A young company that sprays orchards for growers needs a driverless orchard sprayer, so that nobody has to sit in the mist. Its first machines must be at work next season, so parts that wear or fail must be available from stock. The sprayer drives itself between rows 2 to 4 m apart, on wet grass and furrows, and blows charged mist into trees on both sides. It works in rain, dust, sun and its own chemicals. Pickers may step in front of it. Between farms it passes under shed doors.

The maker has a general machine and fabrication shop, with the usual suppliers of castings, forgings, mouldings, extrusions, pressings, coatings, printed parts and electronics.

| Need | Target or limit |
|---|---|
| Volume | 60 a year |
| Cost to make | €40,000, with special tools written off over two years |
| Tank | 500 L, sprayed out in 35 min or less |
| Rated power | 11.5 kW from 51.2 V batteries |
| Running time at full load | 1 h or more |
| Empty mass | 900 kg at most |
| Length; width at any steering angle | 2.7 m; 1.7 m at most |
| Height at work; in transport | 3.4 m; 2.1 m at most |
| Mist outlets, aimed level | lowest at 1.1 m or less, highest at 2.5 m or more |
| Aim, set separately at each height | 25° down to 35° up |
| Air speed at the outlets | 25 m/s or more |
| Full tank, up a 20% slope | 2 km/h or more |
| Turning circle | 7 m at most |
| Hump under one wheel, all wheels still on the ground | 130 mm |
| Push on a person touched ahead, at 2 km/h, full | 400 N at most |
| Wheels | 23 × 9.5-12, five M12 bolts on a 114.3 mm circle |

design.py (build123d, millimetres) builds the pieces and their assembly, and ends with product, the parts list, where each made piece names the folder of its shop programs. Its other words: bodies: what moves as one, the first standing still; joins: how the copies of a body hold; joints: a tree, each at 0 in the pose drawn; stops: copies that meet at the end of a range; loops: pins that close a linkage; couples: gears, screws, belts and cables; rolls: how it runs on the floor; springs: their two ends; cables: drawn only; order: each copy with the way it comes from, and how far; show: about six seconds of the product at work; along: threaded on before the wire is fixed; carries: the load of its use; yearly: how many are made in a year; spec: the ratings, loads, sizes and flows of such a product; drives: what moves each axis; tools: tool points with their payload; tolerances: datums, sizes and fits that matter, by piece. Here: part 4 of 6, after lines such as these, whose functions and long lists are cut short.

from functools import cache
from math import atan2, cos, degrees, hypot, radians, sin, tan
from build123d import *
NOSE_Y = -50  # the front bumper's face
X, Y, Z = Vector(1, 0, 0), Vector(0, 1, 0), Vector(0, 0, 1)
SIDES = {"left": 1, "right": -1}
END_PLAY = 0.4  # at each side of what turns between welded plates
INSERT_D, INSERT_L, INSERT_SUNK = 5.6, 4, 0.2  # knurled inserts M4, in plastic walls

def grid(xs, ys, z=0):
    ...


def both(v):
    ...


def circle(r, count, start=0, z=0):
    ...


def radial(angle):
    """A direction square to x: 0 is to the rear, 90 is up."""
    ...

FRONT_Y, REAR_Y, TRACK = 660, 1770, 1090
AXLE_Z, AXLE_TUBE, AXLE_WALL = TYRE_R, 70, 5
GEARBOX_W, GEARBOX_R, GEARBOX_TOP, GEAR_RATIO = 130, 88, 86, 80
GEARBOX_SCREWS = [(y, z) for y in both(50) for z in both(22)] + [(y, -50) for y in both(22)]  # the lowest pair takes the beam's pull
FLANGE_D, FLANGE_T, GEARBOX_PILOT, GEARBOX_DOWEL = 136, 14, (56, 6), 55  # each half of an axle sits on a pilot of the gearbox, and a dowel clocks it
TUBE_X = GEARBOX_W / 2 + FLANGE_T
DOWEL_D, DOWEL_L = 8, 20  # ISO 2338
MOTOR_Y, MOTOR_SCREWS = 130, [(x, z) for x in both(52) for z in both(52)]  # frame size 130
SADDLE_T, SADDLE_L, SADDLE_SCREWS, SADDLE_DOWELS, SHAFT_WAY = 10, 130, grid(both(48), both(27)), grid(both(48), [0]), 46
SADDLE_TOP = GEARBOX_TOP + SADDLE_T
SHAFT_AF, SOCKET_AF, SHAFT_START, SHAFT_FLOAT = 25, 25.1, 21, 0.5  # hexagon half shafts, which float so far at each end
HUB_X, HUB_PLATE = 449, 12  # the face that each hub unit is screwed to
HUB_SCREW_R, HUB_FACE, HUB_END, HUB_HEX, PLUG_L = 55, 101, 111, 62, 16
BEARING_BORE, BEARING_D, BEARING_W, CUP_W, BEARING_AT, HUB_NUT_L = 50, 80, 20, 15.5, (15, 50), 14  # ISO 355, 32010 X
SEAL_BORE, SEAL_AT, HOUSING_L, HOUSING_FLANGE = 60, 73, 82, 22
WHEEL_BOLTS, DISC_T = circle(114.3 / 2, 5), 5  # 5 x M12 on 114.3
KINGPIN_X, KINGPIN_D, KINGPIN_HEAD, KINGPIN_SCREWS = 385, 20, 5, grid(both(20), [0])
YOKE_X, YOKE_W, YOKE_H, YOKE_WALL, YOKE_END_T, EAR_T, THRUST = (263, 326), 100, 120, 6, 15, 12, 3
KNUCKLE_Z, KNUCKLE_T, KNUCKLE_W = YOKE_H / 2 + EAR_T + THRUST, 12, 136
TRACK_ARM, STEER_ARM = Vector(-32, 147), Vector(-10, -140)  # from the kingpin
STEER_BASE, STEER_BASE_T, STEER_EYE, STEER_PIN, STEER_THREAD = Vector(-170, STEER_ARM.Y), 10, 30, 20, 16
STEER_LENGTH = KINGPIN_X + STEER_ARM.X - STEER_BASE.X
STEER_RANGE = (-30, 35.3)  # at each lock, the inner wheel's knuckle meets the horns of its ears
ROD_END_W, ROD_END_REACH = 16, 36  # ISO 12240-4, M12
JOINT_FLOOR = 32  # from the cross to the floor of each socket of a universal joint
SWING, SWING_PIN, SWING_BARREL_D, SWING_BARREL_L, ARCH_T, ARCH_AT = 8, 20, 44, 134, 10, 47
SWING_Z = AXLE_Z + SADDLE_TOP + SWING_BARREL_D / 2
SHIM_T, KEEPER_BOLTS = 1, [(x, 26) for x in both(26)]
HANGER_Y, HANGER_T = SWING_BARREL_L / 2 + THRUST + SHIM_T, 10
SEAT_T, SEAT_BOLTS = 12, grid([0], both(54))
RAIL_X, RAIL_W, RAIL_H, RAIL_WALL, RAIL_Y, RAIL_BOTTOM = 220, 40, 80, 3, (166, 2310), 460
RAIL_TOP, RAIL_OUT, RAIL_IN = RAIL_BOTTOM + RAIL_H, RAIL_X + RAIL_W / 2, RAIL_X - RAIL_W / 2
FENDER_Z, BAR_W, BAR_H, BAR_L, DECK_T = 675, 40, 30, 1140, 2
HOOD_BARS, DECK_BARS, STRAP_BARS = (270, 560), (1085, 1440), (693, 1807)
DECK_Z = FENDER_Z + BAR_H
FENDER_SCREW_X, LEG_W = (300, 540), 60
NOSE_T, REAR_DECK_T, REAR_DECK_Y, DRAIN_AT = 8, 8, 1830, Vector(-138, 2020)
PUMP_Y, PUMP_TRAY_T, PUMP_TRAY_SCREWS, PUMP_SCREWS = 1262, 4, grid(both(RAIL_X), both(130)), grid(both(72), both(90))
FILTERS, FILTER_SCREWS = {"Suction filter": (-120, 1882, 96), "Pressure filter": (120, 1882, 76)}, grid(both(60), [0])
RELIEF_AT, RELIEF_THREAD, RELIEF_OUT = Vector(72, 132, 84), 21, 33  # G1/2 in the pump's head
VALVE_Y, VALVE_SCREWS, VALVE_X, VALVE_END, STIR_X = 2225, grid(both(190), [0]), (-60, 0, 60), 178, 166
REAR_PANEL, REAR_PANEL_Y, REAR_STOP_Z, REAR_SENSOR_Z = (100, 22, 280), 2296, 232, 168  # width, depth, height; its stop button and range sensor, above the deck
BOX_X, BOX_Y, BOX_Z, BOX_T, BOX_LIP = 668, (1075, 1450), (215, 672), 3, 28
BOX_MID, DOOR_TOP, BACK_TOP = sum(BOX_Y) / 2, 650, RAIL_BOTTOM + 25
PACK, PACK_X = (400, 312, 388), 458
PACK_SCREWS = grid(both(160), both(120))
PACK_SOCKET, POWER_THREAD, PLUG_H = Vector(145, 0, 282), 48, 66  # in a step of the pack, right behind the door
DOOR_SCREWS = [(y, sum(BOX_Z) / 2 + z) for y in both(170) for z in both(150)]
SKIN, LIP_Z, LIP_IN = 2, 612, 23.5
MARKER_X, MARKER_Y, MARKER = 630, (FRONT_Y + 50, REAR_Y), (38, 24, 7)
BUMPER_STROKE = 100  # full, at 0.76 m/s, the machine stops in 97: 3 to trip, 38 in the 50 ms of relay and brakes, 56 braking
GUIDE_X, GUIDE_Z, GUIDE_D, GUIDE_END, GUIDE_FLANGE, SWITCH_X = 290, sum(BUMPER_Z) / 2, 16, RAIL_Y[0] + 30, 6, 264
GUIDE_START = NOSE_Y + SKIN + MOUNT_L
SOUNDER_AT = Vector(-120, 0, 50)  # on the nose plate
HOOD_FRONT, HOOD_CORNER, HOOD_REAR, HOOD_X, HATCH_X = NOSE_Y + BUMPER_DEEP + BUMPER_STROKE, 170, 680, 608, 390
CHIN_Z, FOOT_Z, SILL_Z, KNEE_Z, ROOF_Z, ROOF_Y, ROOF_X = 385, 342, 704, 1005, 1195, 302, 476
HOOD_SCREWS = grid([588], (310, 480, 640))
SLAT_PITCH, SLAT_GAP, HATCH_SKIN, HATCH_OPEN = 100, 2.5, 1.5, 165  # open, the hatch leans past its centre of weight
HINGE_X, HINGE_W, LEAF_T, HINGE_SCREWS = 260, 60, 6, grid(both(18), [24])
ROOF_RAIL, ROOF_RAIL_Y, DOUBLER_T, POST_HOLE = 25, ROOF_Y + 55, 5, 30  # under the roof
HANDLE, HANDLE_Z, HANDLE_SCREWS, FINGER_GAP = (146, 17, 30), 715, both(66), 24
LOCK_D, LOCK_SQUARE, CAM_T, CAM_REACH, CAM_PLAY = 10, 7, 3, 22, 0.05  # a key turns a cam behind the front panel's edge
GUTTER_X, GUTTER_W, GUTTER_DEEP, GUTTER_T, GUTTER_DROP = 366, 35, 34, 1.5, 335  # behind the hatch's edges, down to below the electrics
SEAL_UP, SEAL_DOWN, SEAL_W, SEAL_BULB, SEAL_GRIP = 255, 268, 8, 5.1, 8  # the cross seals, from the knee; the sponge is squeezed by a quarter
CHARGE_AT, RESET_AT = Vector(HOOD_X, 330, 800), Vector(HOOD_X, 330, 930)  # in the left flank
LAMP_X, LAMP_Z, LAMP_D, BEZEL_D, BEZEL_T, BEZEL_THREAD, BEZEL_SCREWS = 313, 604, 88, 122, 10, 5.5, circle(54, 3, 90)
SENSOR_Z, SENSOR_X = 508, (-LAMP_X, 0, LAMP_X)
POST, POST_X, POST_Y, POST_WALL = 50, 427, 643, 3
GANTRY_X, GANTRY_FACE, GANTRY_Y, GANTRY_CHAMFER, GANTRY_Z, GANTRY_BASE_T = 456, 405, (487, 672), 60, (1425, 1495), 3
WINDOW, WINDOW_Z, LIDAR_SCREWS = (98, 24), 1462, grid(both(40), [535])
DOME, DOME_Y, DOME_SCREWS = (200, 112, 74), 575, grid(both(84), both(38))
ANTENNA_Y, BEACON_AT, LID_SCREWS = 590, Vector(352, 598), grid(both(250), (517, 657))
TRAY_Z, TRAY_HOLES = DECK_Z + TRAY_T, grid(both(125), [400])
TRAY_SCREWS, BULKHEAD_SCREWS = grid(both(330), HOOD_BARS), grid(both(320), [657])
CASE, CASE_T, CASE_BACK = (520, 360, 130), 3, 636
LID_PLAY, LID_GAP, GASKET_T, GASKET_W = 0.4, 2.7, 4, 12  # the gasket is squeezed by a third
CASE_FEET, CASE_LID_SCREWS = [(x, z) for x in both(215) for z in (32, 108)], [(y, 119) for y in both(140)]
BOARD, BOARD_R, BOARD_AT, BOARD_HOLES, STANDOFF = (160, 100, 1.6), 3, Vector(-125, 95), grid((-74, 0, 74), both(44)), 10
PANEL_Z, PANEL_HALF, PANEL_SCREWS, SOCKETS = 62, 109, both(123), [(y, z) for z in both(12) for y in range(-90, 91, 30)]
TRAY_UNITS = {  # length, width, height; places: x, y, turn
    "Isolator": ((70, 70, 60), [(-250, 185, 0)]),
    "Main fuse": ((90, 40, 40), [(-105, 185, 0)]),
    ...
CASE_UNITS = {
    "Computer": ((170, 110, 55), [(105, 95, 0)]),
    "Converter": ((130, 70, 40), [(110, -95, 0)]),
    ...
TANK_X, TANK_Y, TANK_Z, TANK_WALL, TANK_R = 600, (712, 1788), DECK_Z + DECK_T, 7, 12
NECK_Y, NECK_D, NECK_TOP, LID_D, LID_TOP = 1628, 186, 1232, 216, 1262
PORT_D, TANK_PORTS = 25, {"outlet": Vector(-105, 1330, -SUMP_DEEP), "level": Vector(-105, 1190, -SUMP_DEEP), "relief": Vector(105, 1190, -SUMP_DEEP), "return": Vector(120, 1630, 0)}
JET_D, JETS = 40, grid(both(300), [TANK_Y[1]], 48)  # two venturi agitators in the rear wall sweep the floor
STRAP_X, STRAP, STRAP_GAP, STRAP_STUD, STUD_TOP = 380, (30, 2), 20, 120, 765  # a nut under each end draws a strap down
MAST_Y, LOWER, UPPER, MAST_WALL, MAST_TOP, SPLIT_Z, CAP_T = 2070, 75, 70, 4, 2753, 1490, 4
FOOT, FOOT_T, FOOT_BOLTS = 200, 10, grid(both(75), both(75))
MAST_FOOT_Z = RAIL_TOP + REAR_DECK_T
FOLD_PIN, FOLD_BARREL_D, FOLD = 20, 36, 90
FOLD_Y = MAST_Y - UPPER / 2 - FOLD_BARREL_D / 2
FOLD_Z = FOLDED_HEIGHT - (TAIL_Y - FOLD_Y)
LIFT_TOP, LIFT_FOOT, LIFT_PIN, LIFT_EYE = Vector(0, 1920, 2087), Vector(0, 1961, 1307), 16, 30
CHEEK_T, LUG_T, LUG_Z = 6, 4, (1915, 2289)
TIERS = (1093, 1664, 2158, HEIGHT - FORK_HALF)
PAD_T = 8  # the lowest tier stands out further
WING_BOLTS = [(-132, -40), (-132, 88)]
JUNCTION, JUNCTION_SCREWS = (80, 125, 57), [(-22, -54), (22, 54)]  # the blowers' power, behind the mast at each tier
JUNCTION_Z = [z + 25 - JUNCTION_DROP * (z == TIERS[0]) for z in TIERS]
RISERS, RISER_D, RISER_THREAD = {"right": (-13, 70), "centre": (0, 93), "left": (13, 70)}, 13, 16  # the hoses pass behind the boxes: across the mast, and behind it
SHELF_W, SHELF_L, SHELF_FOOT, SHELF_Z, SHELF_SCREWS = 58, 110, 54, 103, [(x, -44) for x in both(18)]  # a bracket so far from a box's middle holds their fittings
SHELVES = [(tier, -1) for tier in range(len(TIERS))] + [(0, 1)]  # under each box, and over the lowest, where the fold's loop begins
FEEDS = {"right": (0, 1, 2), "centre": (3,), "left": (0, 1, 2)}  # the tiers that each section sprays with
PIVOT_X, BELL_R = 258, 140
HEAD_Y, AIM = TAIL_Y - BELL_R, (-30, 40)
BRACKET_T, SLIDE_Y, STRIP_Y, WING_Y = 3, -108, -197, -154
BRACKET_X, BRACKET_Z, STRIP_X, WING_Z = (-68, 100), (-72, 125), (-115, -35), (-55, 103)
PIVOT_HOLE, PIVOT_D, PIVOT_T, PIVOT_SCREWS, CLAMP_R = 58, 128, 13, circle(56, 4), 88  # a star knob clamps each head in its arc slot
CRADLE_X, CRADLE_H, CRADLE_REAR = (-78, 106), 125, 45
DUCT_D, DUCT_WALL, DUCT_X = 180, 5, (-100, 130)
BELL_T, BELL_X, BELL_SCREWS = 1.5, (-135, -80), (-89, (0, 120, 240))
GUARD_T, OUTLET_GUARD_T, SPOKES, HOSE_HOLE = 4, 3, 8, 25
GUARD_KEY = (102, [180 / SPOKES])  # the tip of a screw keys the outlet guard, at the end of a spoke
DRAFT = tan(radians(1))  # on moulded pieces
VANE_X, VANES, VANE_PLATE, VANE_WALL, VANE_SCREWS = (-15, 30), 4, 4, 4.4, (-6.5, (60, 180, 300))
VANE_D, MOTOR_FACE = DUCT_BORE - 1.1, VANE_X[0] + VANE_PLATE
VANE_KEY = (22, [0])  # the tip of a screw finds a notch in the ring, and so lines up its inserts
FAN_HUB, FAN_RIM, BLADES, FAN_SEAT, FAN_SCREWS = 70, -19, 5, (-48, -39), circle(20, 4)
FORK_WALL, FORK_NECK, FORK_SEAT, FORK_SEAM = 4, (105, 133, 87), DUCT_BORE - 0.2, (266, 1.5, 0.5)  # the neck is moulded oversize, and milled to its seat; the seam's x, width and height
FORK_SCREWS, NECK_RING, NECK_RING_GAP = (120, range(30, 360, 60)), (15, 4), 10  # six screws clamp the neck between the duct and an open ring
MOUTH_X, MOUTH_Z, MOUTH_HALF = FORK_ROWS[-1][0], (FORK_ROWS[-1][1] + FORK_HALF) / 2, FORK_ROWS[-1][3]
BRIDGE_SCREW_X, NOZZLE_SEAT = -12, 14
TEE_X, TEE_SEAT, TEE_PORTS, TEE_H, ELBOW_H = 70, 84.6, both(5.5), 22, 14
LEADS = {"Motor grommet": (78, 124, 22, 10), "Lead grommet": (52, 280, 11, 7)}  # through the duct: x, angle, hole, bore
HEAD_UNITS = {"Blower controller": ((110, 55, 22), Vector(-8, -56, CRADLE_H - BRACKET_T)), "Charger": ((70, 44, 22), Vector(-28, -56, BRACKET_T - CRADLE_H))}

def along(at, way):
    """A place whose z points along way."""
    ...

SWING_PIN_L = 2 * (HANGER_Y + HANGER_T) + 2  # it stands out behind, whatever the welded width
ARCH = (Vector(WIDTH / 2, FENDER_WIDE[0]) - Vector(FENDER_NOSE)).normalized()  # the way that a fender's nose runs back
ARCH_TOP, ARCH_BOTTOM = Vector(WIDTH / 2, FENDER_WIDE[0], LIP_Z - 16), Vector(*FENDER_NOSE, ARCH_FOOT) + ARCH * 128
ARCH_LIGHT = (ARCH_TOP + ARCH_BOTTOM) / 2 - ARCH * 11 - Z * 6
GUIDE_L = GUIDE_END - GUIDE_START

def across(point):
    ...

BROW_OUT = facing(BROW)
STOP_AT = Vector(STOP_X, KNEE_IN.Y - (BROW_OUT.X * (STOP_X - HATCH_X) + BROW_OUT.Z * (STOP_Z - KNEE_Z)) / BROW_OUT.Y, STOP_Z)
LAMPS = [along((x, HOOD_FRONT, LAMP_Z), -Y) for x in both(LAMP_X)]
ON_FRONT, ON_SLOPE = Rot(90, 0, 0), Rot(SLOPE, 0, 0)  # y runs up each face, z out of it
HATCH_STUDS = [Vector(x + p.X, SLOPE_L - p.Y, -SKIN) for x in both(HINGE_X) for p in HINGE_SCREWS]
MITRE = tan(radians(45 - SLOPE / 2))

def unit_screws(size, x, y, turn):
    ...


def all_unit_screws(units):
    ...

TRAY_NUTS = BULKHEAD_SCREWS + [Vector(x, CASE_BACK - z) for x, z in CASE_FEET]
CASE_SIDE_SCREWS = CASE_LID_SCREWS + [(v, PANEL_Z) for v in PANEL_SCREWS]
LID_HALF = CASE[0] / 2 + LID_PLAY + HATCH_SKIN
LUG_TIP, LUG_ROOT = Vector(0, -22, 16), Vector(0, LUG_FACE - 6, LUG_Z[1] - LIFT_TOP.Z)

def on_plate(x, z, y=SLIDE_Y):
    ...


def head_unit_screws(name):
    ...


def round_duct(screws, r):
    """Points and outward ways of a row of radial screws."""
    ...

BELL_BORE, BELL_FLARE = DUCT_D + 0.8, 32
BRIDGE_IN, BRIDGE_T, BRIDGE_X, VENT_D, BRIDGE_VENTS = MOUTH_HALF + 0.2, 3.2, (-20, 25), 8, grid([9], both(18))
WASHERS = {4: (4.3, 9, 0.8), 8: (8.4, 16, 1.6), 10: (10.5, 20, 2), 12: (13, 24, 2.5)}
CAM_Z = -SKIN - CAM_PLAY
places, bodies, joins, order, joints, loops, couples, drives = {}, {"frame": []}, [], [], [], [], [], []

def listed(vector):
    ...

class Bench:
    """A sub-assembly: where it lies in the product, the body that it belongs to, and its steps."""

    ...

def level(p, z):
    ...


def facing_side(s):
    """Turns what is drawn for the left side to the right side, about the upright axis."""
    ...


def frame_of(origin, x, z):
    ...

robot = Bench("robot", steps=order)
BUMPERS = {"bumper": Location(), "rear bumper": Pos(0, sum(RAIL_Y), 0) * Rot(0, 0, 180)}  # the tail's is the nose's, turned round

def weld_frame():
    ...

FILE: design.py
def hub_unit(name, at, body, wheel, turn):
    """Two tapered roller bearings, back to back; z points outward."""
    b = Bench(f"{name} hub unit", at, body)
    housing = b.put("Hub housing")
    bearing = lambda place: [b.copy("Bearing cup", place, press=housing), b.copy("Bearing cone", place, wheel, press=f"Hub-{len(places.get('Hub', [])) + ahead}")]
    ahead = 1
    b.step(bearing(Pos(0, 0, BEARING_AT[1])), Z * 60)
    b.put("Hub seal", Pos(0, 0, SEAL_AT), Z * 30, press=housing)
    b.put("Hub", Rot(0, 0, turn), Z * 120, body=wheel)
    ahead = 0
    b.step(bearing(Pos(0, 0, BEARING_AT[0] + BEARING_W) * Rot(180, 0, 0)), Z * -60)
    b.put("Hub nut", Pos(0, 0, BEARING_AT[0] - HUB_NUT_L), Z * -30, body=wheel)
    return b


def fit_hub(b, name, at, wheel, turn, plate):
    """Screws a hub unit to its plate; at is the plate's outer face, x outward. The two dowel holes are reamed through
    plate and housing together, and the dowels are then driven in from behind the plate."""
    face = at * frame_of((0, 0, 0), Y, X) * Rot(0, 0, turn)
    b.take(hub_unit(name, b.at * face, b.body, wheel, turn), (face * Pos(0, 0, 60)).position - face.position)
    for p in circle(HUB_SCREW_R, 4):
        b.moved(face).screws("Cap screw M10x30", [p - Z * plate], -Z, *([] if turn else [p]))
    b.moved(face).row("Dowel", circle(HUB_SCREW_R, 2, 45, -8), Z, Z * -30, press=f"Hub housing-{len(places['Hub housing'])}")
    return b.moved(face * Rot(0, 0, turn), wheel)


def axle(name, at, body, shafts):
    """The gearbox, with its motor along y; shafts names the body that each output turns with."""
    b, rotor, inward = Bench(f"{name} axle", at, body), f"{name} motor", frame_of((0, 0, 0), X, Y) * Rot(0, 0, 180)
    case, worm = b.copy("Gearbox"), b.copy("Gearbox input", inward, rotor)
    outputs = {s: b.copy("Gearbox output", frame_of((0, 0, 0), Y, X * s), shaft) for s, shaft in shafts.items()}
    b.step([case, worm, *outputs.values()])
    for s in both(1):
        b.row("Dowel", [(s * (GEARBOX_W - DOWEL_L) / 2, 0, GEARBOX_DOWEL)], X * s, press=case)
    seat = Pos(0, MOTOR_Y, 0) * inward
    motor = [b.copy("Traction motor", seat), b.copy("Traction rotor", seat, rotor), b.copy("Traction brake", seat), b.copy("Traction encoder", seat)]
    b.step(motor, Y * 60)
    b.screws("Cap screw M8x25", [(x, MOTOR_Y + 12, z) for x, z in MOTOR_SCREWS], Y)
    b.joint(rotor, b.body, rotor, (0, MOTOR_Y, 0), Y)
    (near, driven), (far, other) = shafts.items()
    drives.append({"joint": driven, "by": motor[:2], **AXLE_DRIVE})
    couples.append({"follows": rotor, "drive": driven, "ratio": GEAR_RATIO, "between": [worm, outputs[near]], "unit": True})
    couples.append({"follows": other, "drive": driven, "ratio": 1, "between": [outputs[far], outputs[near]], "unit": True})
    return b, case


def axle_half(axle, s, piece):
    """A tube on its flange."""
    b = Bench(f"{axle.name} half {1 + (s > 0)}", axle.at, axle.body)
    flange = b.put("Tube flange", frame_of((s * TUBE_X, 0, 0), Y * -s, X * -s))
    return b, b.put(piece, frame_of((s * TUBE_X, 0, 0), Y, X * s), X * s * 60, weld=flange)


def fit_half(axle, half, s):
    axle.take(half, X * s * 60)
    axle.screws("Cap screw M10x30", [(s * TUBE_X, y, z) for y, z in GEARBOX_SCREWS], X * s)


AXLE_DRIVE = {"rated": 645, "peak": 1080, "speed": 150, "brake": True}  # 9.5 N m at 2000 rpm, 16 at the inverter's limit, through 80 to 1 at 85%; both wheels of an axle share it
hubs = {}


def build_rear_axle():
    wheels = {-s: f"rear {side} wheel" for side, s in SIDES.items()}
    b, _ = axle("rear", Pos(0, REAR_Y, AXLE_Z) * Rot(0, 0, 180), "frame", wheels)
    for s, wheel in wheels.items():
        half, tube = axle_half(b, s, "Rear tube")
        half.put("Axle seat", Pos(s * RAIL_X, 0, AXLE_TUBE / 2), Z * 60, weld=tube)
        half.put("Axle flange", frame_of((s * (HUB_X - FLANGE_T), 0, 0), Y * s, X * s), X * s * 60, weld=tube)
        fit_half(b, half, s)
        hubs[wheel] = hub = fit_hub(b, wheel, facing_side(s) * Pos(HUB_X, 0, 0), wheel, 0, FLANGE_T)
        hub.put("Rear shaft", Pos(0, 0, SHAFT_START - HUB_X), Z * 560)
        hub.put("Hub plug", Pos(0, 0, HUB_END), Z * 30)
        robot.joint(wheel, "frame", wheel, hub.at.position, X)
    robot.take(b, Z * -250)
    robot.screws("Bolt M12x25", [p + Vector(x, REAR_Y, AXLE_Z + AXLE_TUBE / 2) for x in both(RAIL_X) for p in SEAT_BOLTS], -Z)


def build_knuckle(axle, side, s):
    """The right knuckle is the left one turned over."""
    wheel, at = f"front {side} wheel", Pos(s * KINGPIN_X, 0, 0) * Rot(0, 90 - 90 * s, 0)
    b = Bench(f"{side} knuckle", axle.at * at, f"{side} knuckle")
    web = b.put("Knuckle web", frame_of((HUB_X - HUB_PLATE - KINGPIN_X, 0, 0), Y, X))
    for piece, up in (("Steering arm" if s > 0 else "Track arm", s), ("Knuckle foot", -s)):
        b.put(piece, Pos(0, 0, KNUCKLE_Z if up > 0 else -KNUCKLE_Z - KNUCKLE_T), Z * up * 40, weld=web)
    hubs[wheel] = hub = fit_hub(b, wheel, Pos(HUB_X - KINGPIN_X, 0, 0), wheel, 45, HUB_PLATE)
    return b, hub, wheel


def build_saddle(axle, case):
    b, up = Bench("saddle", axle.at, axle.body), SWING_Z - AXLE_Z
    saddle = b.put("Saddle", Pos(0, 0, GEARBOX_TOP))
    barrel = b.put("Swing barrel", frame_of((0, -SWING_BARREL_L / 2, up), X, Y), Z * 60, weld=saddle)
    for y in (-ARCH_AT - ARCH_T, ARCH_AT):
        b.put("Barrel arch", Pos(0, y, up), Z * 60, weld=[saddle, barrel])
    for s in both(1):
        b.put("Swing bush", along((0, s * SWING_BARREL_L / 2, up), Y * -s), Y * s * 50, press=barrel)
    b.row("Grease nipple", [(SWING_BARREL_D / 2, 0, up)], X)
    axle.row("Dowel", [p + Z * (GEARBOX_TOP - DOWEL_L / 2) for p in SADDLE_DOWELS], Z, press=case)
    axle.take(b, Z * 60)
    axle.screws("Cap screw M12x35", [p + Z * SADDLE_TOP for p in SADDLE_SCREWS], Z)


def fit_swing_pin():
    """z runs forward from the front hanger's face."""
    b = robot.moved(frame_of((0, FRONT_Y - HANGER_Y - HANGER_T, SWING_Z), X, -Y))
    for inside in (HANGER_T + SHIM_T, HANGER_T + 2 * HANGER_Y):
        b.put("Swing shim", Pos(0, 0, -inside), X * 100)
    b.put("Swing pin", Pos(0, 0, -SWING_PIN_L / 2), Z * (SWING_PIN_L + 20))
    b.put("Pin keeper", Location(), Z * 12)
    b.screws("Bolt M10x20", [Z * CAP_T], Z)
    b.screws("Bolt M8x16", [(*p, CAP_T) for p in KEEPER_BOLTS], Z)
    b.row("Pin cap", [Z * -SWING_PIN_L], -Z, Z * -12)
    b.screws("Bolt M10x20", [Z * -(SWING_PIN_L + CAP_T)], -Z)


def build_front_axle():
    shafts, ears = {s: f"front {side} shaft" for side, s in SIDES.items()}, {}
    b, case = axle("front", Pos(0, FRONT_Y, AXLE_Z), "front axle", shafts)
    build_saddle(b, case)
    for s in both(1):
        half, tube = axle_half(b, s, "Front tube")
        if s < 0:
            half.put("Steering bracket", Pos(STEER_BASE + Z * AXLE_TUBE / 2), Z * 60, weld=tube)
        root = frame_of((s * YOKE_X[0], 0, 0), Y, X * s)
        end = half.put("Yoke end", root * Pos(0, 0, -YOKE_END_T), X * s * 60, weld=tube)
        box = half.put("Yoke box", root, X * s * 60, weld=end)
        for up in both(1):
            ears[s, up] = half.put("Yoke ear", frame_of((s * KINGPIN_X, 0, up * YOKE_H / 2), X * s, Z * up), Z * up * 60, weld=box)
        for up in both(1):
            half.put("Kingpin bush", along((s * KINGPIN_X, 0, up * (YOKE_H / 2 + EAR_T)), Z * -up), Z * up * 30, press=ears[s, up])
        half.step([half.copy("Support outer", root, press=end), half.copy("Support inner", root, shafts[s])], X * s * 200)
        fit_half(b, half, s)
    b.joint("swing", "frame", "front axle", Z * (SWING_Z - AXLE_Z), Y, range=list(both(SWING)))
    for side, s in SIDES.items():
        centre, cross = X * s * KINGPIN_X, f"front {side} cross"
        knuckle, hub, wheel = build_knuckle(b, side, s)
        b.put("Front shaft", frame_of((s * SHAFT_START, 0, 0), Y, X * s), X * s * 420, body=shafts[s])
        b.step([b.copy("Inner yoke", frame_of(centre, Y, X * -s), shafts[s]), b.copy("Joint cross", frame_of(centre, Y, X), cross), b.copy("Outer yoke", frame_of(centre, Z, X * s), wheel)], X * s * 120)
        b.row("Dirt seal", [X * s * (HUB_X - HUB_PLATE)], X * -s, X * s * 30, body=wheel, press=f"Outer yoke-{len(places['Outer yoke'])}")
        b.take(knuckle, X * s * 120)
        for up in both(1):
            pin = b.moved(frame_of(centre + Z * up * (KNUCKLE_Z + KNUCKLE_T), X, Z * -up), knuckle.body)
            pin.put("Kingpin", Location(), Z * -40)
            pin.screws("Cap screw M6x16", [p - Z * KINGPIN_HEAD for p in KINGPIN_SCREWS], -Z)
            pin.row("Grease nipple", [Z * -KINGPIN_HEAD], -Z)
        hub.put("Stub shaft", Pos(0, 0, KINGPIN_X + JOINT_FLOOR + SHAFT_FLOAT - HUB_X), Z * 170)
        hub.put("Hub plug", Pos(0, 0, HUB_END), Z * 30)
        b.joint("steer" if s > 0 else "right kingpin", b.body, knuckle.body, centre, Z, **({"range": list(STEER_RANGE)} if s > 0 else {}))
        stops.append({"joint": "steer", "at": STEER_RANGE[s > 0], "between": [f"Knuckle web-{len(places['Knuckle web'])}", ears[s, 1]]})
        b.joint(wheel, knuckle.body, wheel, centre + X * s * (HUB_X - KINGPIN_X), X)
        b.joint(shafts[s], b.body, shafts[s], X * s * SHAFT_START, X)
        b.joint(cross, shafts[s], cross, centre, Y)
        loops.append({"between": [cross, wheel], "at": listed(b.point(centre)), "axis": listed(Z)})

    top, ends = KNUCKLE_Z + KNUCKLE_T, {s: Vector(s * (KINGPIN_X + TRACK_ARM.X), TRACK_ARM.Y, KNUCKLE_Z + KNUCKLE_T + ROD_END_W / 2) for s in both(1)}
    rod = Bench("track rod", b.at, "track rod")
    rod.put("Track rod", along((0, TRACK_ARM.Y, top + ROD_END_W / 2), X))
    for side, s in SIDES.items():
        rod.row("Thin nut M12", [ends[s] - X * s * ROD_END_REACH], X * s)
        rod.step([rod.copy("Rod end", frame_of(ends[s], X * -s, Z)), rod.copy("Rod end ball", Pos(ends[s]), f"{side} knuckle")], X * s * 50)
    b.take(rod, Z * 60)
    for side, s in SIDES.items():
        b.screws("Cap screw M12x35", [ends[s] + Z * ROD_END_W / 2], Z, body=f"{side} knuckle")
        b.row("Thin nut M12", [level(ends[s], KNUCKLE_Z)], -Z, body=f"{side} knuckle")
    b.joint("track rod", "left knuckle", "track rod", ends[1], Z)
    loops.append({"between": ["track rod", "right knuckle"], "at": listed(b.point(ends[-1])), "axis": listed(Z)})

    base = STEER_BASE + Z * (KNUCKLE_Z - STEER_EYE / 2)
    ram = [b.copy("Steering actuator", Pos(base), "steering cylinder"), b.copy("Steering rod", Pos(base), "steering rod")]
    b.step([*ram, b.copy("Steering ball", Pos(base)), b.copy("Steering ball", Pos(base + X * STEER_LENGTH), "left knuckle")], Y * -120)
    b.row("Shoulder screw", [base + Z * STEER_EYE / 2], Z, Z * 56)
    b.row("Thin nut M16", [level(base, AXLE_TUBE / 2)], -Z)
    b.row("Shoulder screw", [base + X * STEER_LENGTH - Z * STEER_EYE / 2], -Z, Z * -56, body="left knuckle")
    b.row("Thin nut M16", [level(base + X * STEER_LENGTH, top)], Z, body="left knuckle")
    b.joint("steering cylinder", b.body, "steering cylinder", base, Z)
    b.joint("steering rod", "steering cylinder", "steering rod", base + X * 300, X, "slide", range=[-70, 84])
    loops.append({"between": ["steering rod", "left knuckle"], "at": listed(b.point(base + X * STEER_LENGTH)), "axis": listed(Z)})
    drives.append({"joint": "steer", "by": ram, "rated": 660, "peak": 840, "speed": 21, "brake": True})  # 6 kN at 50 mm/s, on a lever of 140 going straight and 110 at full lock

    robot.take(b, Z * -250)
    fit_swing_pin()


def fit_in_panel(b, piece, nut, at, out):
    b.row(piece, [at], out, out * 70)
    b.row(nut, [at - out * SKIN], -out, out * -50)


def fit_pump_and_valves():
    b = Bench("pump set", Pos(0, PUMP_Y, RAIL_BOTTOM))
    b.put("Pump tray")
    b.put("Pump", Location(), Z * 60)
    b.screws("Cap screw M8x20", [p + Z * 6 for p in PUMP_SCREWS], Z)
    b.row("Lock nut M8", [p - Z * PUMP_TRAY_T for p in PUMP_SCREWS], -Z)
    b.put("Relief valve", frame_of(RELIEF_AT, -Y, X), X * 40)
    robot.take(b, Z * -420)
    robot.moved(b.at).screws("Cap screw M8x20", [p - Z * PUMP_TRAY_T for p in PUMP_TRAY_SCREWS], -Z)
    for name, (x, y, d) in FILTERS.items():
        robot.put(name, Pos(x, y, MAST_FOOT_Z), Y * 15, Z * 300)
        robot.screws("Cap screw M6x12", [p + Vector(x, y, MAST_FOOT_Z + 5) for p in FILTER_SCREWS], Z)
    robot.put("Valve block", Pos(0, VALVE_Y, MAST_FOOT_Z), Z * 300)
    robot.screws("Cap screw M6x12", [p + Vector(0, VALVE_Y, MAST_FOOT_Z + 5) for p in VALVE_SCREWS], Z)
    for piece, nut, high in (("Stop button", "Button nut", REAR_STOP_Z), ("Range sensor", "Sensor nut", REAR_SENSOR_Z)):
        fit_in_panel(robot, piece, nut, Vector(0, REAR_PANEL_Y, MAST_FOOT_Z + high), Y)

def fit_sides():
    for side, s in SIDES.items():
        b = Bench(f"{side} fender")
        fender = b.put(f"{side.title()} fender")
        for y in MARKER_Y:
            b.put("Marker lamp", Pos(s * MARKER_X, y, FENDER_Z), Z * 20, glue=fender)
        out, run = Vector(s * ARCH.Y, -ARCH.X), ARCH_TOP - ARCH_BOTTOM
        b.put("Arch light", frame_of((s * ARCH_LIGHT.X, ARCH_LIGHT.Y, ARCH_LIGHT.Z), (s * run.X, run.Y, run.Z), out), out * 20, glue=fender)
        robot.take(b, X * s * 500)
        robot.screws("Button screw M8x20", grid([s * x for x in FENDER_SCREW_X], HOOD_BARS + STRAP_BARS, FENDER_Z - SKIN), -Z, travel=80)
        box = robot.moved(Pos(0, BOX_MID, BOX_Z[0]) * facing_side(s))
        box.put("Battery pack", Pos(PACK_X, 0, BOX_T), X * 520)
        box.screws("Bolt M8x16", [p + X * PACK_X for p in PACK_SCREWS], -Z)
        box.put("Battery plug", Pos(PACK_SOCKET + Vector(PACK_X, 0, BOX_T)), Z * 22, X * 200)
        box.put("Battery door", Pos(BOX_X, 0, 0), Z * -60, X * 60)
        box.screws("Button screw M6x10", [(BOX_X + SKIN, y, z - BOX_Z[0]) for y, z in DOOR_SCREWS], X)


def fit_tank():
    b = Bench("tank", Pos(0, 0, TANK_Z))
    tank = b.put("Tank", Pos(0, TANK_Y[0], 0))
    for piece, at in zip(("Tank fitting", "Level sensor", "Return fitting", "Return fitting"), TANK_PORTS.values()):
        b.put(piece, Pos(at), Z * -30, weld=tank)
    b.row("Agitator", JETS, -Y, Y * 140, weld=tank)
    neck = Pos(0, NECK_Y, NECK_TOP - TANK_Z)
    b.put("Lid ring", neck, Z * 40, weld=tank)
    b.put("Strainer", neck, Z * 180)
    b.put("Tank lid", neck, Z * 40)
    robot.take(b, Z * 300)
    for x in both(STRAP_X):
        b = Bench(f"{'left' if x > 0 else 'right'} strap")
        strap = b.put("Tank strap", Pos(x, TANK_Y[0], TANK_Z))
        b.row("Strap stud", grid([x], STRAP_BARS, STUD_TOP), Z, Z * -80, weld=strap)
        robot.take(b, Z * 560)
        for piece, under in (("Washer M8", SKIN), ("Lock nut M8", SKIN + WASHERS[8][2])):
            robot.row(piece, grid([x], STRAP_BARS, FENDER_Z - under), -Z, Z * -100, X * x)


def fit_units(b, units):
    for name, (size, spots) in units.items():
        for x, y, turn in spots:
            b.put(name, Pos(x, y) * Rot(0, 0, turn), Z * 140)
            b.screws("Cap screw M5x10", [p + Z * 4 for p in unit_screws(size, x, y, turn)], Z)


CASE_AT = Pos(0, CASE_BACK, TRAY_Z + CASE[1] / 2) * Rot(90, 0, 0)


def fit_electrics():
    b = Bench("tray", Pos(0, 0, DECK_Z))
    tray = b.put("Electrics tray")
    b.row("Clinch nut M6", TRAY_NUTS, -Z, press=tray)
    b.row("Clinch nut M5", all_unit_screws(TRAY_UNITS), -Z, press=tray)
    robot.take(b, Z * 60)
    robot.screws("Cap screw M8x20", [p + Z * TRAY_Z for p in TRAY_SCREWS], Z)
    robot.row("Tray grommet", [p + Z * DECK_Z for p in TRAY_HOLES], Z, snap=tray)
    b = Bench("bulkhead")
    wall = b.put("Bulkhead")
    b.row("Clinch nut M6", [p + Z * (ROOF_Z - 2 * SKIN) for p in BULKHEAD_SCREWS], -Z, press=wall)
    robot.take(b, Z * 200)
    robot.screws("Cap screw M6x10", [p + Z * (TRAY_Z + SKIN) for p in BULKHEAD_SCREWS], Z)
    b = Bench("control box", CASE_AT)
    case = b.put("Control box")
    b.row("Standoff", [p + BOARD_AT for p in BOARD_HOLES], Z, Z * -20, press=case)
    b.row("Clinch nut M5", all_unit_screws(CASE_UNITS), -Z, press=case)
    for s in both(1):
        b.row("Clinch nut M5", [(s * (CASE[0] / 2 - CASE_T), y, z) for y, z in CASE_SIDE_SCREWS], X * -s, press=case)
    b.put("Controller board", Pos(BOARD_AT + Z * STANDOFF), Z * 140)
    b.screws("Cap screw M3x6", [p + BOARD_AT + Z * (STANDOFF + BOARD[2]) for p in BOARD_HOLES], Z)
    fit_units(b.moved(Pos(0, 0, CASE_T)), CASE_UNITS)
    for s in both(1):
        panel = b.moved(frame_of((s * CASE[0] / 2, 0, PANEL_Z), Y, X * s))
        panel.put("Socket panel", Location(), Z * 40)
        panel.screws("Cap screw M5x10", grid(PANEL_SCREWS, [0], 4), Z)
    robot.take(b, Y * -200, Z * 200)
    b = robot.moved(CASE_AT)
    b.screws("Cap screw M6x10", [(x, CASE_T - CASE[1] / 2, z) for x, z in CASE_FEET], Y)
    cover = Bench("control lid", CASE_AT)
    lid = cover.put("Control lid")
    cover.put("Lid gasket", Pos(0, 0, CASE[2] + LID_GAP), Z * -30, glue=lid)
    b.take(cover, Z * 60)
    for s in both(1):
        b.screws("Button screw M5x8", [(s * LID_HALF, y, z) for y, z in CASE_LID_SCREWS], X * s)
    fit_units(robot.moved(Pos(0, 0, TRAY_Z)), TRAY_UNITS)
    for place, plate in zip(BUMPERS.values(), ("Nose plate-1", "Tail plate-1")):
        b = robot.moved(place)
        b.row("Guide bush", [(x, RAIL_Y[0] - NOSE_T, GUIDE_Z) for x in both(GUIDE_X)], Y, Y * -60, press=plate)
        b.row("Bumper switch", [(x, GUIDE_END - 2, GUIDE_Z) for x in both(SWITCH_X)], -Y, Y * 60)
        b.row("Switch nut", [(x, RAIL_Y[0] + 4, GUIDE_Z) for x in both(SWITCH_X)], -Y, Y * 60)
    robot.row("Sounder", [SOUNDER_AT + Vector(0, RAIL_Y[0] - NOSE_T, GUIDE_Z)], -Y)


KNEE_AT = Pos(0, HOOD_FRONT, KNEE_Z)


def fit_gutters(hood, cheeks):
    """Returns the place of each seal, the way that it comes from, and the lips that carry it."""
    b, down, seals = Bench("gutters", KNEE_AT), ON_FRONT * Rot(0, 0, 180), []
    top = b.put("Top gutter", ON_SLOPE)
    for s, cheek in zip(SIDES.values(), cheeks):
        aside = Pos(s * (GUTTER_X + GUTTER_W / 2), 0, 0)
        slope = b.put("Slope gutter", aside * ON_SLOPE, X * s * 60, weld=top)
        side = b.put("Side gutter", aside * down, X * s * 60, weld=[slope, cheek])
        seals.append(("Side seal", Pos(s * (GUTTER_X + GUTTER_T / 2), 0, 0), Vector(0, -1, MITRE), [slope, side]))
    sill = b.put("Hatch sill", down, Y * 60, weld=[lips[1] for *_, lips in seals])
    hood.take(b, Y * 150, Z * -400)
    return seals + [("Cross seal", face * Pos(0, lip + GUTTER_T / 2, 0), Plane(face).z_dir, piece) for face, lip, piece in ((ON_SLOPE, SEAL_UP, top), (down, SEAL_DOWN, sill))]


def fit_hatch(hood):
    b = Bench("hatch", KNEE_AT, "hatch")
    skin = b.put("Hatch skin")
    slope, front, at_handle = b.moved(ON_SLOPE), b.moved(ON_FRONT), ON_FRONT * Pos(0, HANDLE_Z - KNEE_Z, 0)
    slope.row("Stud M5x12", HATCH_STUDS, -Z, Z * 20, press=skin)
    for k, (upper, lower) in enumerate((("Slat", "Slat"), ("Slat", "Slat"), ("Top slat", "Bottom slat"))):
        slope.put(upper, Pos(0, (k + 0.5) * SLAT_PITCH, 0), Z * 30, weld=skin)
        front.put(lower, Pos(0, -(k + 0.5) * SLAT_PITCH, 0), Z * 30, weld=skin)
    handle = b.moved(at_handle)
    handle.step(lock := [handle.copy("Hatch handle"), handle.copy("Lock barrel", body="hatch lock")], Z * 30)
    handle.screws("Button screw M4x8", grid(HANDLE_SCREWS, [0], -SKIN), -Z)
    pins = [Pos(x, ROOF_Y - HOOD_FRONT, ROOF_Z - KNEE_Z) for x in both(HINGE_X)]
    for at in pins:
        b.step(hinge := [b.copy("Hinge leaf", at, "frame"), b.copy("Hinge flap", at * ON_SLOPE)], Plane(ON_SLOPE).z_dir * -30)
    slope.row("Lock nut M5", [p - Z * (HATCH_SKIN + 3) for p in HATCH_STUDS], -Z)
    hood.take(b, Y * -120)
    for at in pins:
        hood.moved(KNEE_AT * at).screws("Button screw M5x8", HINGE_SCREWS, Z)
    cam = hood.moved(KNEE_AT * at_handle * Pos(0, 0, CAM_Z), "hatch lock")
    cam.put("Lock cam", Location(), Z * -8, Y * -80)
    cam.row("Washer M4", [Z * -CAM_T], -Z, Z * -50)
    cam.screws("Button screw M4x8", [Z * -(CAM_T + WASHERS[4][2])], -Z, travel=50)
    robot.joint("hatch", "frame", "hatch", (0, ROOF_Y, ROOF_Z), -X, range=[0, HATCH_OPEN], holds_by=hinge, after={"hatch lock": 90})
    cam.joint("hatch lock", "hatch", "hatch lock", Z * 15, Z, range=[0, 90], holds_by=lock)


def build_hood():
    b = Bench("hood")
    panel = b.put("Front panel")
    for s in both(1):
        b.put("Hatch stop", frame_of((s * 200, HOOD_FRONT + SKIN + ROOF_RAIL / 2, SILL_Z), Y, X * s), Y * 40, weld=panel)
    sides = []
    for side, s in SIDES.items():
        cheek = b.put(f"{side.title()} cheek", Location(), Vector(s * 60, -60, 0), weld=panel)
        sides += [cheek, b.put(f"{side.title()} flank", Location(), X * s * 60, weld=cheek)]
    roof = b.put("Roof", Location(), Z * 60, weld=sides)
    seals = fit_gutters(b, sides[::2])
    b.put("Roof rail", frame_of((20 - ROOF_X, ROOF_RAIL_Y, ROOF_Z - SKIN - ROOF_RAIL / 2), Y, X), Z * -60, weld=[roof, "Top gutter-1"])
    for x in both(POST_X):
        b.put("Post doubler", Pos(x, POST_Y, ROOF_Z - SKIN), Z * -60, weld=roof)
    posts = [b.put("Gantry post", Pos(x, POST_Y, ROOF_Z), Z * 60, weld=roof) for x in both(POST_X)]
    base = b.put("Gantry base", Pos(0, 0, GANTRY_Z[0]), Z * 60, weld=posts)
    b.put("Gantry bar", Pos(0, 0, GANTRY_Z[1]), Z * 100, weld=base)
    for flank, s in zip(sides[1::2], SIDES.values()):
        b.row("Clinch nut M6", [(s * p.X, p.Y, FENDER_Z + SKIN) for p in HOOD_SCREWS], Z, press=flank)
    b.row("Clinch nut M5", [p + Z * (GANTRY_Z[0] + GANTRY_BASE_T) for p in LID_SCREWS if p.Y < POST_Y], Z, Z * 10, Y * 60, Z * -60, press=base)
    b.row("Clinch nut M5", [p + Z * (GANTRY_Z[0] + GANTRY_BASE_T) for p in LID_SCREWS if p.Y > POST_Y], Z, Z * 10, Y * -60, Z * -60, press=base)
    for s in both(1):
        b.row("Roof grommet", [(s * POST_X, POST_Y, ROOF_Z - SKIN)], Z, Z * -40, snap=roof)
        b.row("Gantry grommet", [(s * POST_X, POST_Y, GANTRY_Z[0])], Z, Z * 12, Vector(s * -100, -55), Z * -60, snap=base)

    top = b.moved(Pos(0, 0, GANTRY_Z[1]))
    b.put("Lidar", Pos(0, GANTRY_Y[0], WINDOW_Z), Y * 45, Z * -120)
    top.screws("Button screw M4x8", LIDAR_SCREWS, Z)
    for piece, at in (("Antenna", Y * ANTENNA_Y), ("Beacon", BEACON_AT)):
        top.put(piece, Pos(at), Z * 40)
        top.row("Thin nut M12", [at - Z * SKIN], -Z, Z * -120)
    top.put("Antenna housing", Pos(0, DOME_Y, 0), Z * 60)
    top.screws("Tapping screw 4.2x13", [p + Vector(0, DOME_Y, -SKIN) for p in DOME_SCREWS], -Z, travel=120)
    b.put("Gantry lid", Pos(0, 0, GANTRY_Z[0]), Z * -60)
    b.screws("Button screw M5x8", [p + Z * (GANTRY_Z[0] - HATCH_SKIN) for p in LID_SCREWS], -Z)

    for place in LAMPS:
        lamp = b.moved(place)
        lamp.put("Headlamp", Location(), Z * 70)
        lamp.put("Lamp bezel", Location(), Z * 30)
        lamp.screws("Button screw M4x6", [p - Z * SKIN for p in BEZEL_SCREWS], -Z)
    for x in SENSOR_X:
        fit_in_panel(b, "Range sensor" if x else "Camera", "Sensor nut", Vector(x, HOOD_FRONT, SENSOR_Z), -Y)
    for at, out in ((STOP_AT, BROW_OUT), (across(STOP_AT), across(BROW_OUT))):
        button = b.moved(along(at, out))
        button.put("Stop collar", Location(), Z * 30)
        button.put("Stop button", Pos(0, 0, 3), Z * 70)
        button.row("Button nut", [Z * -SKIN], -Z, Z * -55)
    fit_in_panel(b, "Charge socket", "Socket nut", CHARGE_AT, X)
    fit_in_panel(b, "Reset switch", "Button nut", RESET_AT, X)
    for piece, place, out, lips in seals:
        b.put(piece, KNEE_AT * place, out * 40, glue=lips)
    fit_hatch(b)

    robot.take(b, Y * -760)
    robot.screws("Button screw M6x10", [(s * p.X, p.Y, FENDER_Z - SKIN) for s in both(1) for p in HOOD_SCREWS], -Z)
    robot.screws("Button screw M6x10", [p + Z * ROOF_Z for p in BULKHEAD_SCREWS], Z)


def fit_bumper(name, place):
    b = Bench(name, place * Pos(0, 0, GUIDE_Z), name)
    bar = b.put("Bumper", Pos(0, NOSE_Y, 0))
    guides = grid(both(GUIDE_X), [GUIDE_START])
    b.row("Stud M6x8", grid(both(GUIDE_X), [NOSE_Y]), Y, Y * -20, press=bar)
    b.row("Bumper mount", grid(both(GUIDE_X), [NOSE_Y + SKIN]), Y)
    b.row("Guide rod", [p + Y * GUIDE_L / 2 for p in guides], Y, Y * 60)
    b.row("Bumper spring", guides, Y, Y * (GUIDE_L + 20), body="frame")
    robot.moved(place).take(b, Y * -180)
    b = robot.moved(b.at, name)
    b.row("Stop disc", grid(both(GUIDE_X), [GUIDE_END]), Y)
    b.screws("Cap screw M6x12", grid(both(GUIDE_X), [GUIDE_END + CAP_T]), Y, Z * -120, travel=50)
    b.joint(name, "frame", name, (0, GUIDE_END - 20, 0), Y, "slide", range=[0, BUMPER_STROKE])  # it also yaws 2 degrees on its rubber mounts


def fit_wheels():
    for wheel, hub in hubs.items():
        b, middle = Bench(wheel, hub.at, wheel, order), TRACK / 2 - HUB_X
        b.step([b.copy("Rim", Pos(0, 0, middle)), robot.copy("Tyre", Pos(b.point(0, 0, middle)), wheel)], Z * 300)
        b.screws("Bolt M12x20", [p + Z * (HUB_FACE + DISC_T) for p in WHEEL_BOLTS], Z)


def tier_body(tier):
    return "frame" if tier == 0 else "upper mast"


def head_at(tier, s):
    return Pos(s * (PIVOT_X + ((LOWER - UPPER) / 2 + PAD_T) * (tier == 0)), HEAD_Y, TIERS[tier])


def build_masts():
    b = Bench("lower mast", Pos(0, MAST_Y, 0))
    foot = b.put("Mast foot", Pos(0, 0, MAST_FOOT_Z))
    tube = b.put("Lower mast", Pos(0, 0, MAST_FOOT_Z + FOOT_T), Z * 60, weld=foot)
    b.row("Lower sleeve", [(-LOWER / 2, HEAD_Y + y - MAST_Y, TIERS[0] + z) for y, z in WING_BOLTS], X, X * 90, weld=tube)
    for turn in both(90):
        b.put("Mast gusset", Rot(0, 0, turn) * Pos(LOWER / 2, 0, MAST_FOOT_Z + FOOT_T), Z * 200, weld=[foot, tube])
    b.put("Mast cap", Pos(0, 0, SPLIT_Z - CAP_T), Z * 60, weld=tube)
    for s in both(1):
        b.put("Hinge cheek", Pos(s * (LOWER + CHEEK_T) / 2 - CHEEK_T / 2, FOLD_Y - MAST_Y, FOLD_Z), X * s * 60, weld=tube)
    robot.take(b, Z * 300)
    robot.screws("Bolt M12x35", [p + Vector(0, MAST_Y, MAST_FOOT_Z + FOOT_T) for p in FOOT_BOLTS], Z)
    robot.row("Lock nut M12", [p + Vector(0, MAST_Y, RAIL_TOP) for p in FOOT_BOLTS], -Z)

    b = Bench("upper mast", body="upper mast")
    tube = b.put("Upper mast", Pos(0, MAST_Y, SPLIT_Z))
    b.row("Upper sleeve", [(-UPPER / 2, HEAD_Y + y, tier + z) for tier in TIERS[1:] for y, z in WING_BOLTS], X, X * 90, weld=tube)
    b.put("Mast cap", Pos(0, MAST_Y, MAST_TOP - CAP_T), Z * 60, weld=tube)
    barrel = b.put("Fold barrel", along((-UPPER / 2, FOLD_Y, FOLD_Z), X), Y * -60, weld=tube)
    cheeks = [b.put("Lug cheek", Pos(LIFT_TOP + X * (s * (UPPER + LUG_T) / 2 - LUG_T / 2)), X * s * 60, weld=tube) for s in both(1)]
    b.put("Lug face", frame_of(LIFT_TOP + LUG_TIP, LUG_ROOT - LUG_TIP, (LUG_ROOT - LUG_TIP).cross(X)), Y * -60, weld=cheeks)
    for s in both(1):
        b.put("Fold bush", along((s * UPPER / 2, FOLD_Y, FOLD_Z), X * -s), X * s * 40, press=barrel)
    robot.take(b, Z * 200)
    pivot, reach = Vector(0, FOLD_Y, FOLD_Z), LOWER / 2 + CHEEK_T
    robot.put("Fold pin", along(pivot, X), X * -(2 * reach + 20))
    for s in both(1):
        robot.row("Pin cap", [pivot + X * s * reach], X * s, X * s * 12)
        robot.screws("Bolt M10x20", [pivot + X * s * (reach + CAP_T)], X * s)
    robot.joint("fold", "frame", "upper mast", (0, FOLD_Y, FOLD_Z), X, range=[0, FOLD])

    down = (LIFT_FOOT - LIFT_TOP).normalized()
    ram = [robot.copy("Fold actuator", LIFT_AT, "fold cylinder"), robot.copy("Fold rod", LIFT_AT, "fold rod")]
    robot.step(ram, Z * -50, Y * -100)
    for at, pin, inside, wall, body in ((LIFT_TOP, "Lug pin", UPPER / 2, LUG_T, "upper mast"), (LIFT_FOOT, "Foot pin", LOWER / 2, CHEEK_T, "frame")):
        for s in both(1):
            robot.row("Eye spacer", [at + X * s * inside], X * -s, Vector(0, -80, -50), body=body)
        robot.put(pin, along(at, X), X * -110, body=body)
        for s in both(1):
            robot.put("Clip", frame_of(at + X * s * (inside + wall + END_PLAY + 0.02), Z, X * s), Z * -30, body=body, snap=f"{pin}-1")
    robot.joint("fold cylinder", "upper mast", "fold cylinder", LIFT_TOP, X)
    robot.joint("fold rod", "fold cylinder", "fold rod", LIFT_TOP + down * 400, down, "slide", range=[-250, 0])
    loops.append({"between": ["fold rod", "frame"], "at": listed(LIFT_FOOT), "axis": listed(X)})
    drives.append({"joint": "fold", "by": ram, "rated": 640, "peak": 900, "speed": 6, "brake": True})  # 10 kN on its shortest lever, 66 when upright; standing, its screw holds 18 kN, or 1200 N m


LIFT_AT = frame_of(LIFT_TOP, LIFT_FOOT - LIFT_TOP, -X)


def junction(tier, x, behind, up):
    """A point from the middle of the back of a tier's junction."""
    return Vector(x, MAST_Y + (UPPER if tier else LOWER) / 2 + behind, JUNCTION_Z[tier] + up)


def fitting(tier, hose, end=-1):
    """The shoulder of a hose's fitting, under the junction or over it."""
    return junction(tier, *RISERS[hose], end * SHELF_Z + BRACKET_T * (end > 0))


def fit_brackets(tier):
    body, z, half = tier_body(tier), TIERS[tier], (UPPER if tier else LOWER) / 2
    for side, s in SIDES.items():
        if not tier:
            robot.put("Tier pad", Pos(s * (half + PAD_T / 2) - PAD_T / 2, HEAD_Y, z), X * s * 60)
        b = Bench(f"{side} bracket {tier + 1}", head_at(tier, s), body)
        wing = b.put(f"{side.title()} wing")
        ribs = [b.put("Wing rib", Pos(0, 0, z + BRACKET_T * (up - s) / 2) * Rot(0, 90 - 90 * s, 0), Z * up * 40, weld=wing) for z, up in zip(WING_Z, both(1))]
        b.put(f"{side.title()} aim bracket", Location(), X * s * 160, weld=[wing, *ribs])
        robot.take(b, X * s * 60)
    outside = half + BRACKET_T + PAD_T * (not tier)
    robot.screws("Cap screw M10x90" if tier else "Cap screw M10x110", [(-outside, HEAD_Y + y, z + up) for y, up in WING_BOLTS], -X, body=body)
    robot.row("Lock nut M10", [(outside, HEAD_Y + y, z + up) for y, up in WING_BOLTS], X, body=body)
    b = robot.moved(frame_of((0, MAST_Y + half, JUNCTION_Z[tier]), -X, Y), body)
    b.put("Tier junction", Location(), Z * 60)
    b.screws("Cap screw M5x10", [(*p, 4) for p in JUNCTION_SCREWS], Z, travel=JUNCTION[2] + 14)
    for end in [end for on, end in SHELVES if on == tier]:
        place, shelf = Pos(0, end * SHELF_Z, 0) * Rot(0, 0, 90 + 90 * end), Bench(f"{'upper' if end > 0 else 'lower'} hose bracket {tier + 1}", body=body)
        shelf.put("Hose bracket", b.at * place)
        for name, (x, behind) in RISERS.items():
            if tier <= FEEDS[name][-1]:
                piece = "Hose union" if end > 0 or tier not in FEEDS[name] else "Riser tee" if tier < FEEDS[name][-1] else "End elbow" if x else "End tee"
                shelf.put(piece, Pos(fitting(tier, name, end)) * Rot(0, 0, 180 * (x < 0)), Z * 40)
        b.take(shelf, Z * 60)
        b.moved(place).screws("Button screw M5x8", [(*p, BRACKET_T) for p in SHELF_SCREWS], Z)


heads = {}


def build_head(tier, side, s):
    """The right heads are the left ones turned over."""
    name, fan, mast = f"{side} head {tier + 1}", f"{side} blower {tier + 1}", tier_body(tier)
    heads[tier, s] = b = Bench(name, head_at(tier, s) * Rot(0, 90 - 90 * s, 0), name)
    cradle = b.put("Cradle")
    wall = b.put("Cradle wall", Pos(CRADLE_X[1], 0, 0), X * 40, weld=cradle)
    b.row("Clamp nut", [on_plate(CLAMP_R, 0, SLIDE_Y + BRACKET_T)], Y, press=cradle)
    duct = b.put("Duct", Location(), X * 260, weld=wall)
    for piece, (x, angle, hole, bore) in LEADS.items():
        b.row(piece, [X * x + radial(angle) * DUCT_D / 2], radial(angle), radial(angle) * 12, X * -220, snap=duct)
    b.put("Pivot ring", frame_of(on_plate(0, 0), X, Y), Y * 4, X * -180, body=mast)
    for unit, up in zip(HEAD_UNITS, (1, -1)):
        b.put(unit, frame_of(HEAD_UNITS[unit][1], X, Z * -up), X * -160)
        b.screws("Button screw M4x8", [p + Z * up * BRACKET_T for p in head_unit_screws(unit)], Z * up)
    b.put("Hose tee", Pos(TEE_X, 0, -TEE_SEAT), Z * 20, X * 100)
    b.put("Hose elbow", frame_of((TEE_X, 0, -DUCT_D / 2), X, -Z), Z * -70)
    for at, way in round_duct(VANE_KEY, DUCT_D / 2):
        b.screws("Button screw M4x8", [at], way)

    core = Bench(f"{fan} cartridge", b.at, name)
    vanes = core.put("Vane ring")
    for at, way in round_duct(VANE_SCREWS, VANE_D / 2 - INSERT_SUNK):
        core.row("Insert", [at], -way, way * 20, press=vanes)
    motor = [core.copy("Blower motor"), core.copy("Blower shaft", body=fan)]
    core.step(motor, X * 110)
    core.screws("Cap screw M4x12", [(VANE_X[0], p.X, p.Y) for p in FAN_SCREWS], -X)
    core.put("Impeller", Location(), X * -60, body=fan)
    core.row("Washer M8", [X * FAN_SEAT[0]], -X, X * -40, body=fan)
    core.row("Lock nut M8", [X * (FAN_SEAT[0] - WASHERS[8][2])], -X, X * -40, body=fan)
    b.take(core, X * -200)
    for at, way in round_duct(VANE_SCREWS, DUCT_D / 2):
        b.screws("Button screw M4x10", [at], way)
    intake = Bench(f"{name} intake", b.at * frame_of(X * BELL_X[1], Y, -X), name)
    bell = intake.put("Bell mouth")
    intake.put("Guard", Pos(0, 0, BELL_X[1] - DUCT_X[0]), Z * 60, weld=bell)
    b.take(intake, X * -40)
    for at, way in round_duct(BELL_SCREWS, BELL_BORE / 2 + BELL_T):
        b.screws("Button screw M4x6", [at], way)

    seat = frame_of(X * (FORK_NECK[0] - OUTLET_GUARD_T), Y, X)
    b.put("Hose grommet", seat, X * 40, snap=b.put("Outlet guard", seat, X * 50))
    for at, way in round_duct(GUARD_KEY, DUCT_D / 2):
        b.screws("Button screw M4x6", [at], way)
    outlet = Bench(f"{name} outlet", b.at, name)
    fork, spots = outlet.put("Fork"), [Vector(MOUTH_X + BRIDGE_SCREW_X, 0, z) for z in both(MOUTH_Z)]
    outlet.put("Neck ring", Location(), X * -40)
    for out in both(1):
        outlet.row("Insert", [p + Y * out * (MOUTH_HALF - INSERT_SUNK) for p in spots], Y * -out, Y * out * 20, press=fork)
    for z in both(MOUTH_Z):
        jet = Bench(f"{name} {'upper' if z * s > 0 else 'lower'} nozzle", b.at * Pos(MOUTH_X, 0, z), name)
        jet.put("Nozzle bridge")
        jet.row("Nozzle", [X * NOZZLE_SEAT], X, X * 50)
        jet.row("Thin nut M12", [(0, 0, 0)], -X)
        outlet.take(jet, X * 50)
    for out in both(1):
        outlet.screws("Button screw M4x8", [p + Y * out * (BRIDGE_IN + BRIDGE_T + DRAFT * (BRIDGE_SCREW_X + 4)) for p in spots], Y * out)
    b.take(outlet, X * 50)
    for at, way in round_duct(FORK_SCREWS, DUCT_D / 2):
        b.screws("Button screw M5x12", [at], way)

    robot.take(b, Y * 300)
    front = robot.moved(b.at, name)
    front.screws("Button screw M6x16", [on_plate(p.X, p.Y, SLIDE_Y - BRACKET_T) for p in PIVOT_SCREWS], -Y, body=mast)
    front.row("Washer M8", [on_plate(CLAMP_R, 0, SLIDE_Y - BRACKET_T)], -Y)
    knob, = front.row("Star knob", [on_plate(CLAMP_R, 0, SLIDE_Y - BRACKET_T - WASHERS[8][2])], -Y)
    bracket = f"{side.title()} aim bracket-{tier + 1}"
    robot.joint(name, mast, name, b.point(on_plate(0, 0)), Y * -s, range=list(AIM), holds_by=[knob, bracket])
    stops.extend({"joint": name, "at": end, "between": [knob, bracket]} for end in AIM)
    b.joint(fan, name, fan, X * FAN_SEAT[1], X)
    drives.append({"joint": fan, "by": motor, "rated": 0.79, "peak": 1.6, "speed": 54000})  # 750 W at 9000 rpm; about 28 m/s at the mouths


stops = [
    *[{"joint": "swing", "at": at, "between": [f"Front tube-{k}", f"Swing stop-{3 - k}"]} for at, k in ((SWING, 1), (-SWING, 2))],
    {"joint": "hatch", "at": 0, "between": ["Bottom slat-1", "Hatch stop-1"]},
    {"joint": "bumper", "at": 0, "between": ["Stop disc-1", "Guide bush-1"]},
    {"joint": "bumper", "at": BUMPER_STROKE, "between": ["Bumper-1", "Front panel-1"]},
    {"joint": "rear bumper", "at": 0, "between": ["Stop disc-3", "Guide bush-3"]},
    {"joint": "rear bumper", "at": BUMPER_STROKE, "between": ["Bumper-2", "Bumper stop-1"]},
    {"joint": "fold", "at": 0, "between": ["Upper mast-1", "Mast cap-1"]},
]
weld_frame()
fit_pump_and_valves()
fit_sides()
build_rear_axle()
build_front_axle()
fit_tank()
fit_electrics()
build_hood()
for name, place in BUMPERS.items():
    fit_bumper(name, place)
fit_wheels()
build_masts()
for tier in range(len(TIERS)):
    fit_brackets(tier)
    for side, s in SIDES.items():
        build_head(tier, side, s)


# Cables and hoses
#
# Rails
#   51.2 V, 270 A with every load at its rating, 340 A at the traction peak: both packs (each with its BMS and fuse, on 50 mm2) > isolator > 355 A fuse > contactor > bus block, on 95 mm2;
#   the packs' minus leads end on the bus block.
#   Charging, 60 A: socket in the left flank > its fuse > isolator > packs.
#   24 V, 12 A: converter, on its own fuse before the contactor, so that the controls live while that is open. On the board, each output and the sensors' supply have a fuse.
#   The converter's two 2.5 mm2 leads share one plug: plus from the 15 A outlet of the fuse box, minus from the bus block's minus post.
#   24 V safe, 4 A: through the safety relay, which the three stop buttons, the four bumper switches and the radio stop open.
#   Over CAN it takes the speed from both inverters and the tilt from the inertial sensor, and it opens above 2 km/h on the level, 2.2 uphill, and 1 downhill or in reverse. It also takes the torque off both inverters.
#   It closes again only when the reset key is turned and let go, and the contactor's mirror contact shows that it had dropped.
#   5 V, 1 A: on the controller board.
# Loads; those on the bus block have a branch fuse each, and are all cut by the contactor
#   Traction motors, 2 x 2 kW, 50 A, 85 at their peak: an inverter each; three-core 10 mm2 cable. Their encoders: the same inverters; six-core lead.
#   Brakes, 2 x 1 A, contactor coil, and the three section valves: outputs of the controller board, on the safe rail.
#   Pump, 750 W, 18 A: pump driver; two-core 4 mm2 cable.
#   Blowers, 8 x 750 W, 17 A: a controller in each head; trunk of 2 x 35 mm2 with CAN and an earth core, a junction at each tier. Chargers: from those controllers.
#   Steering actuator, 500 W: its own driver, fed from the bus block, with a CAN lead. Fold actuator, 500 W, only with the blowers off: its own driver, fed from the second junction.
#   Level, pressure, flow and range sensors: inputs of the controller board. Lidar and camera: computer. Antenna: radio. Inertial sensor: CAN.
#   Lidar and range sensors slow the machine before a bumper meets anything. It reverses only at a creep, and the sounder warns then and before each start.
#   Headlamps, marker lamps, arch lights, beacon and sounder: three outputs of the controller board. No fan is needed: the units are cooled through their cases.
#   A conductive strap trails on the ground, so that the charged mist does not charge the frame.
# Liquid
#   Sump > suction filter > pump > pressure filter > valve block > left, centre (top tier) and right hoses > a tap for each head > its tee > 16 nozzles, 17.6 L/min.
#   Ahead of the section valves 11 L/min go to the two agitators, which move five times as much; the regulator returns the rest.
#   The relief valve on the pump's head opens at 8 bar, straight into the sump. The suction filter's valve drains the sump through a hose under the rear deck.

cables = []
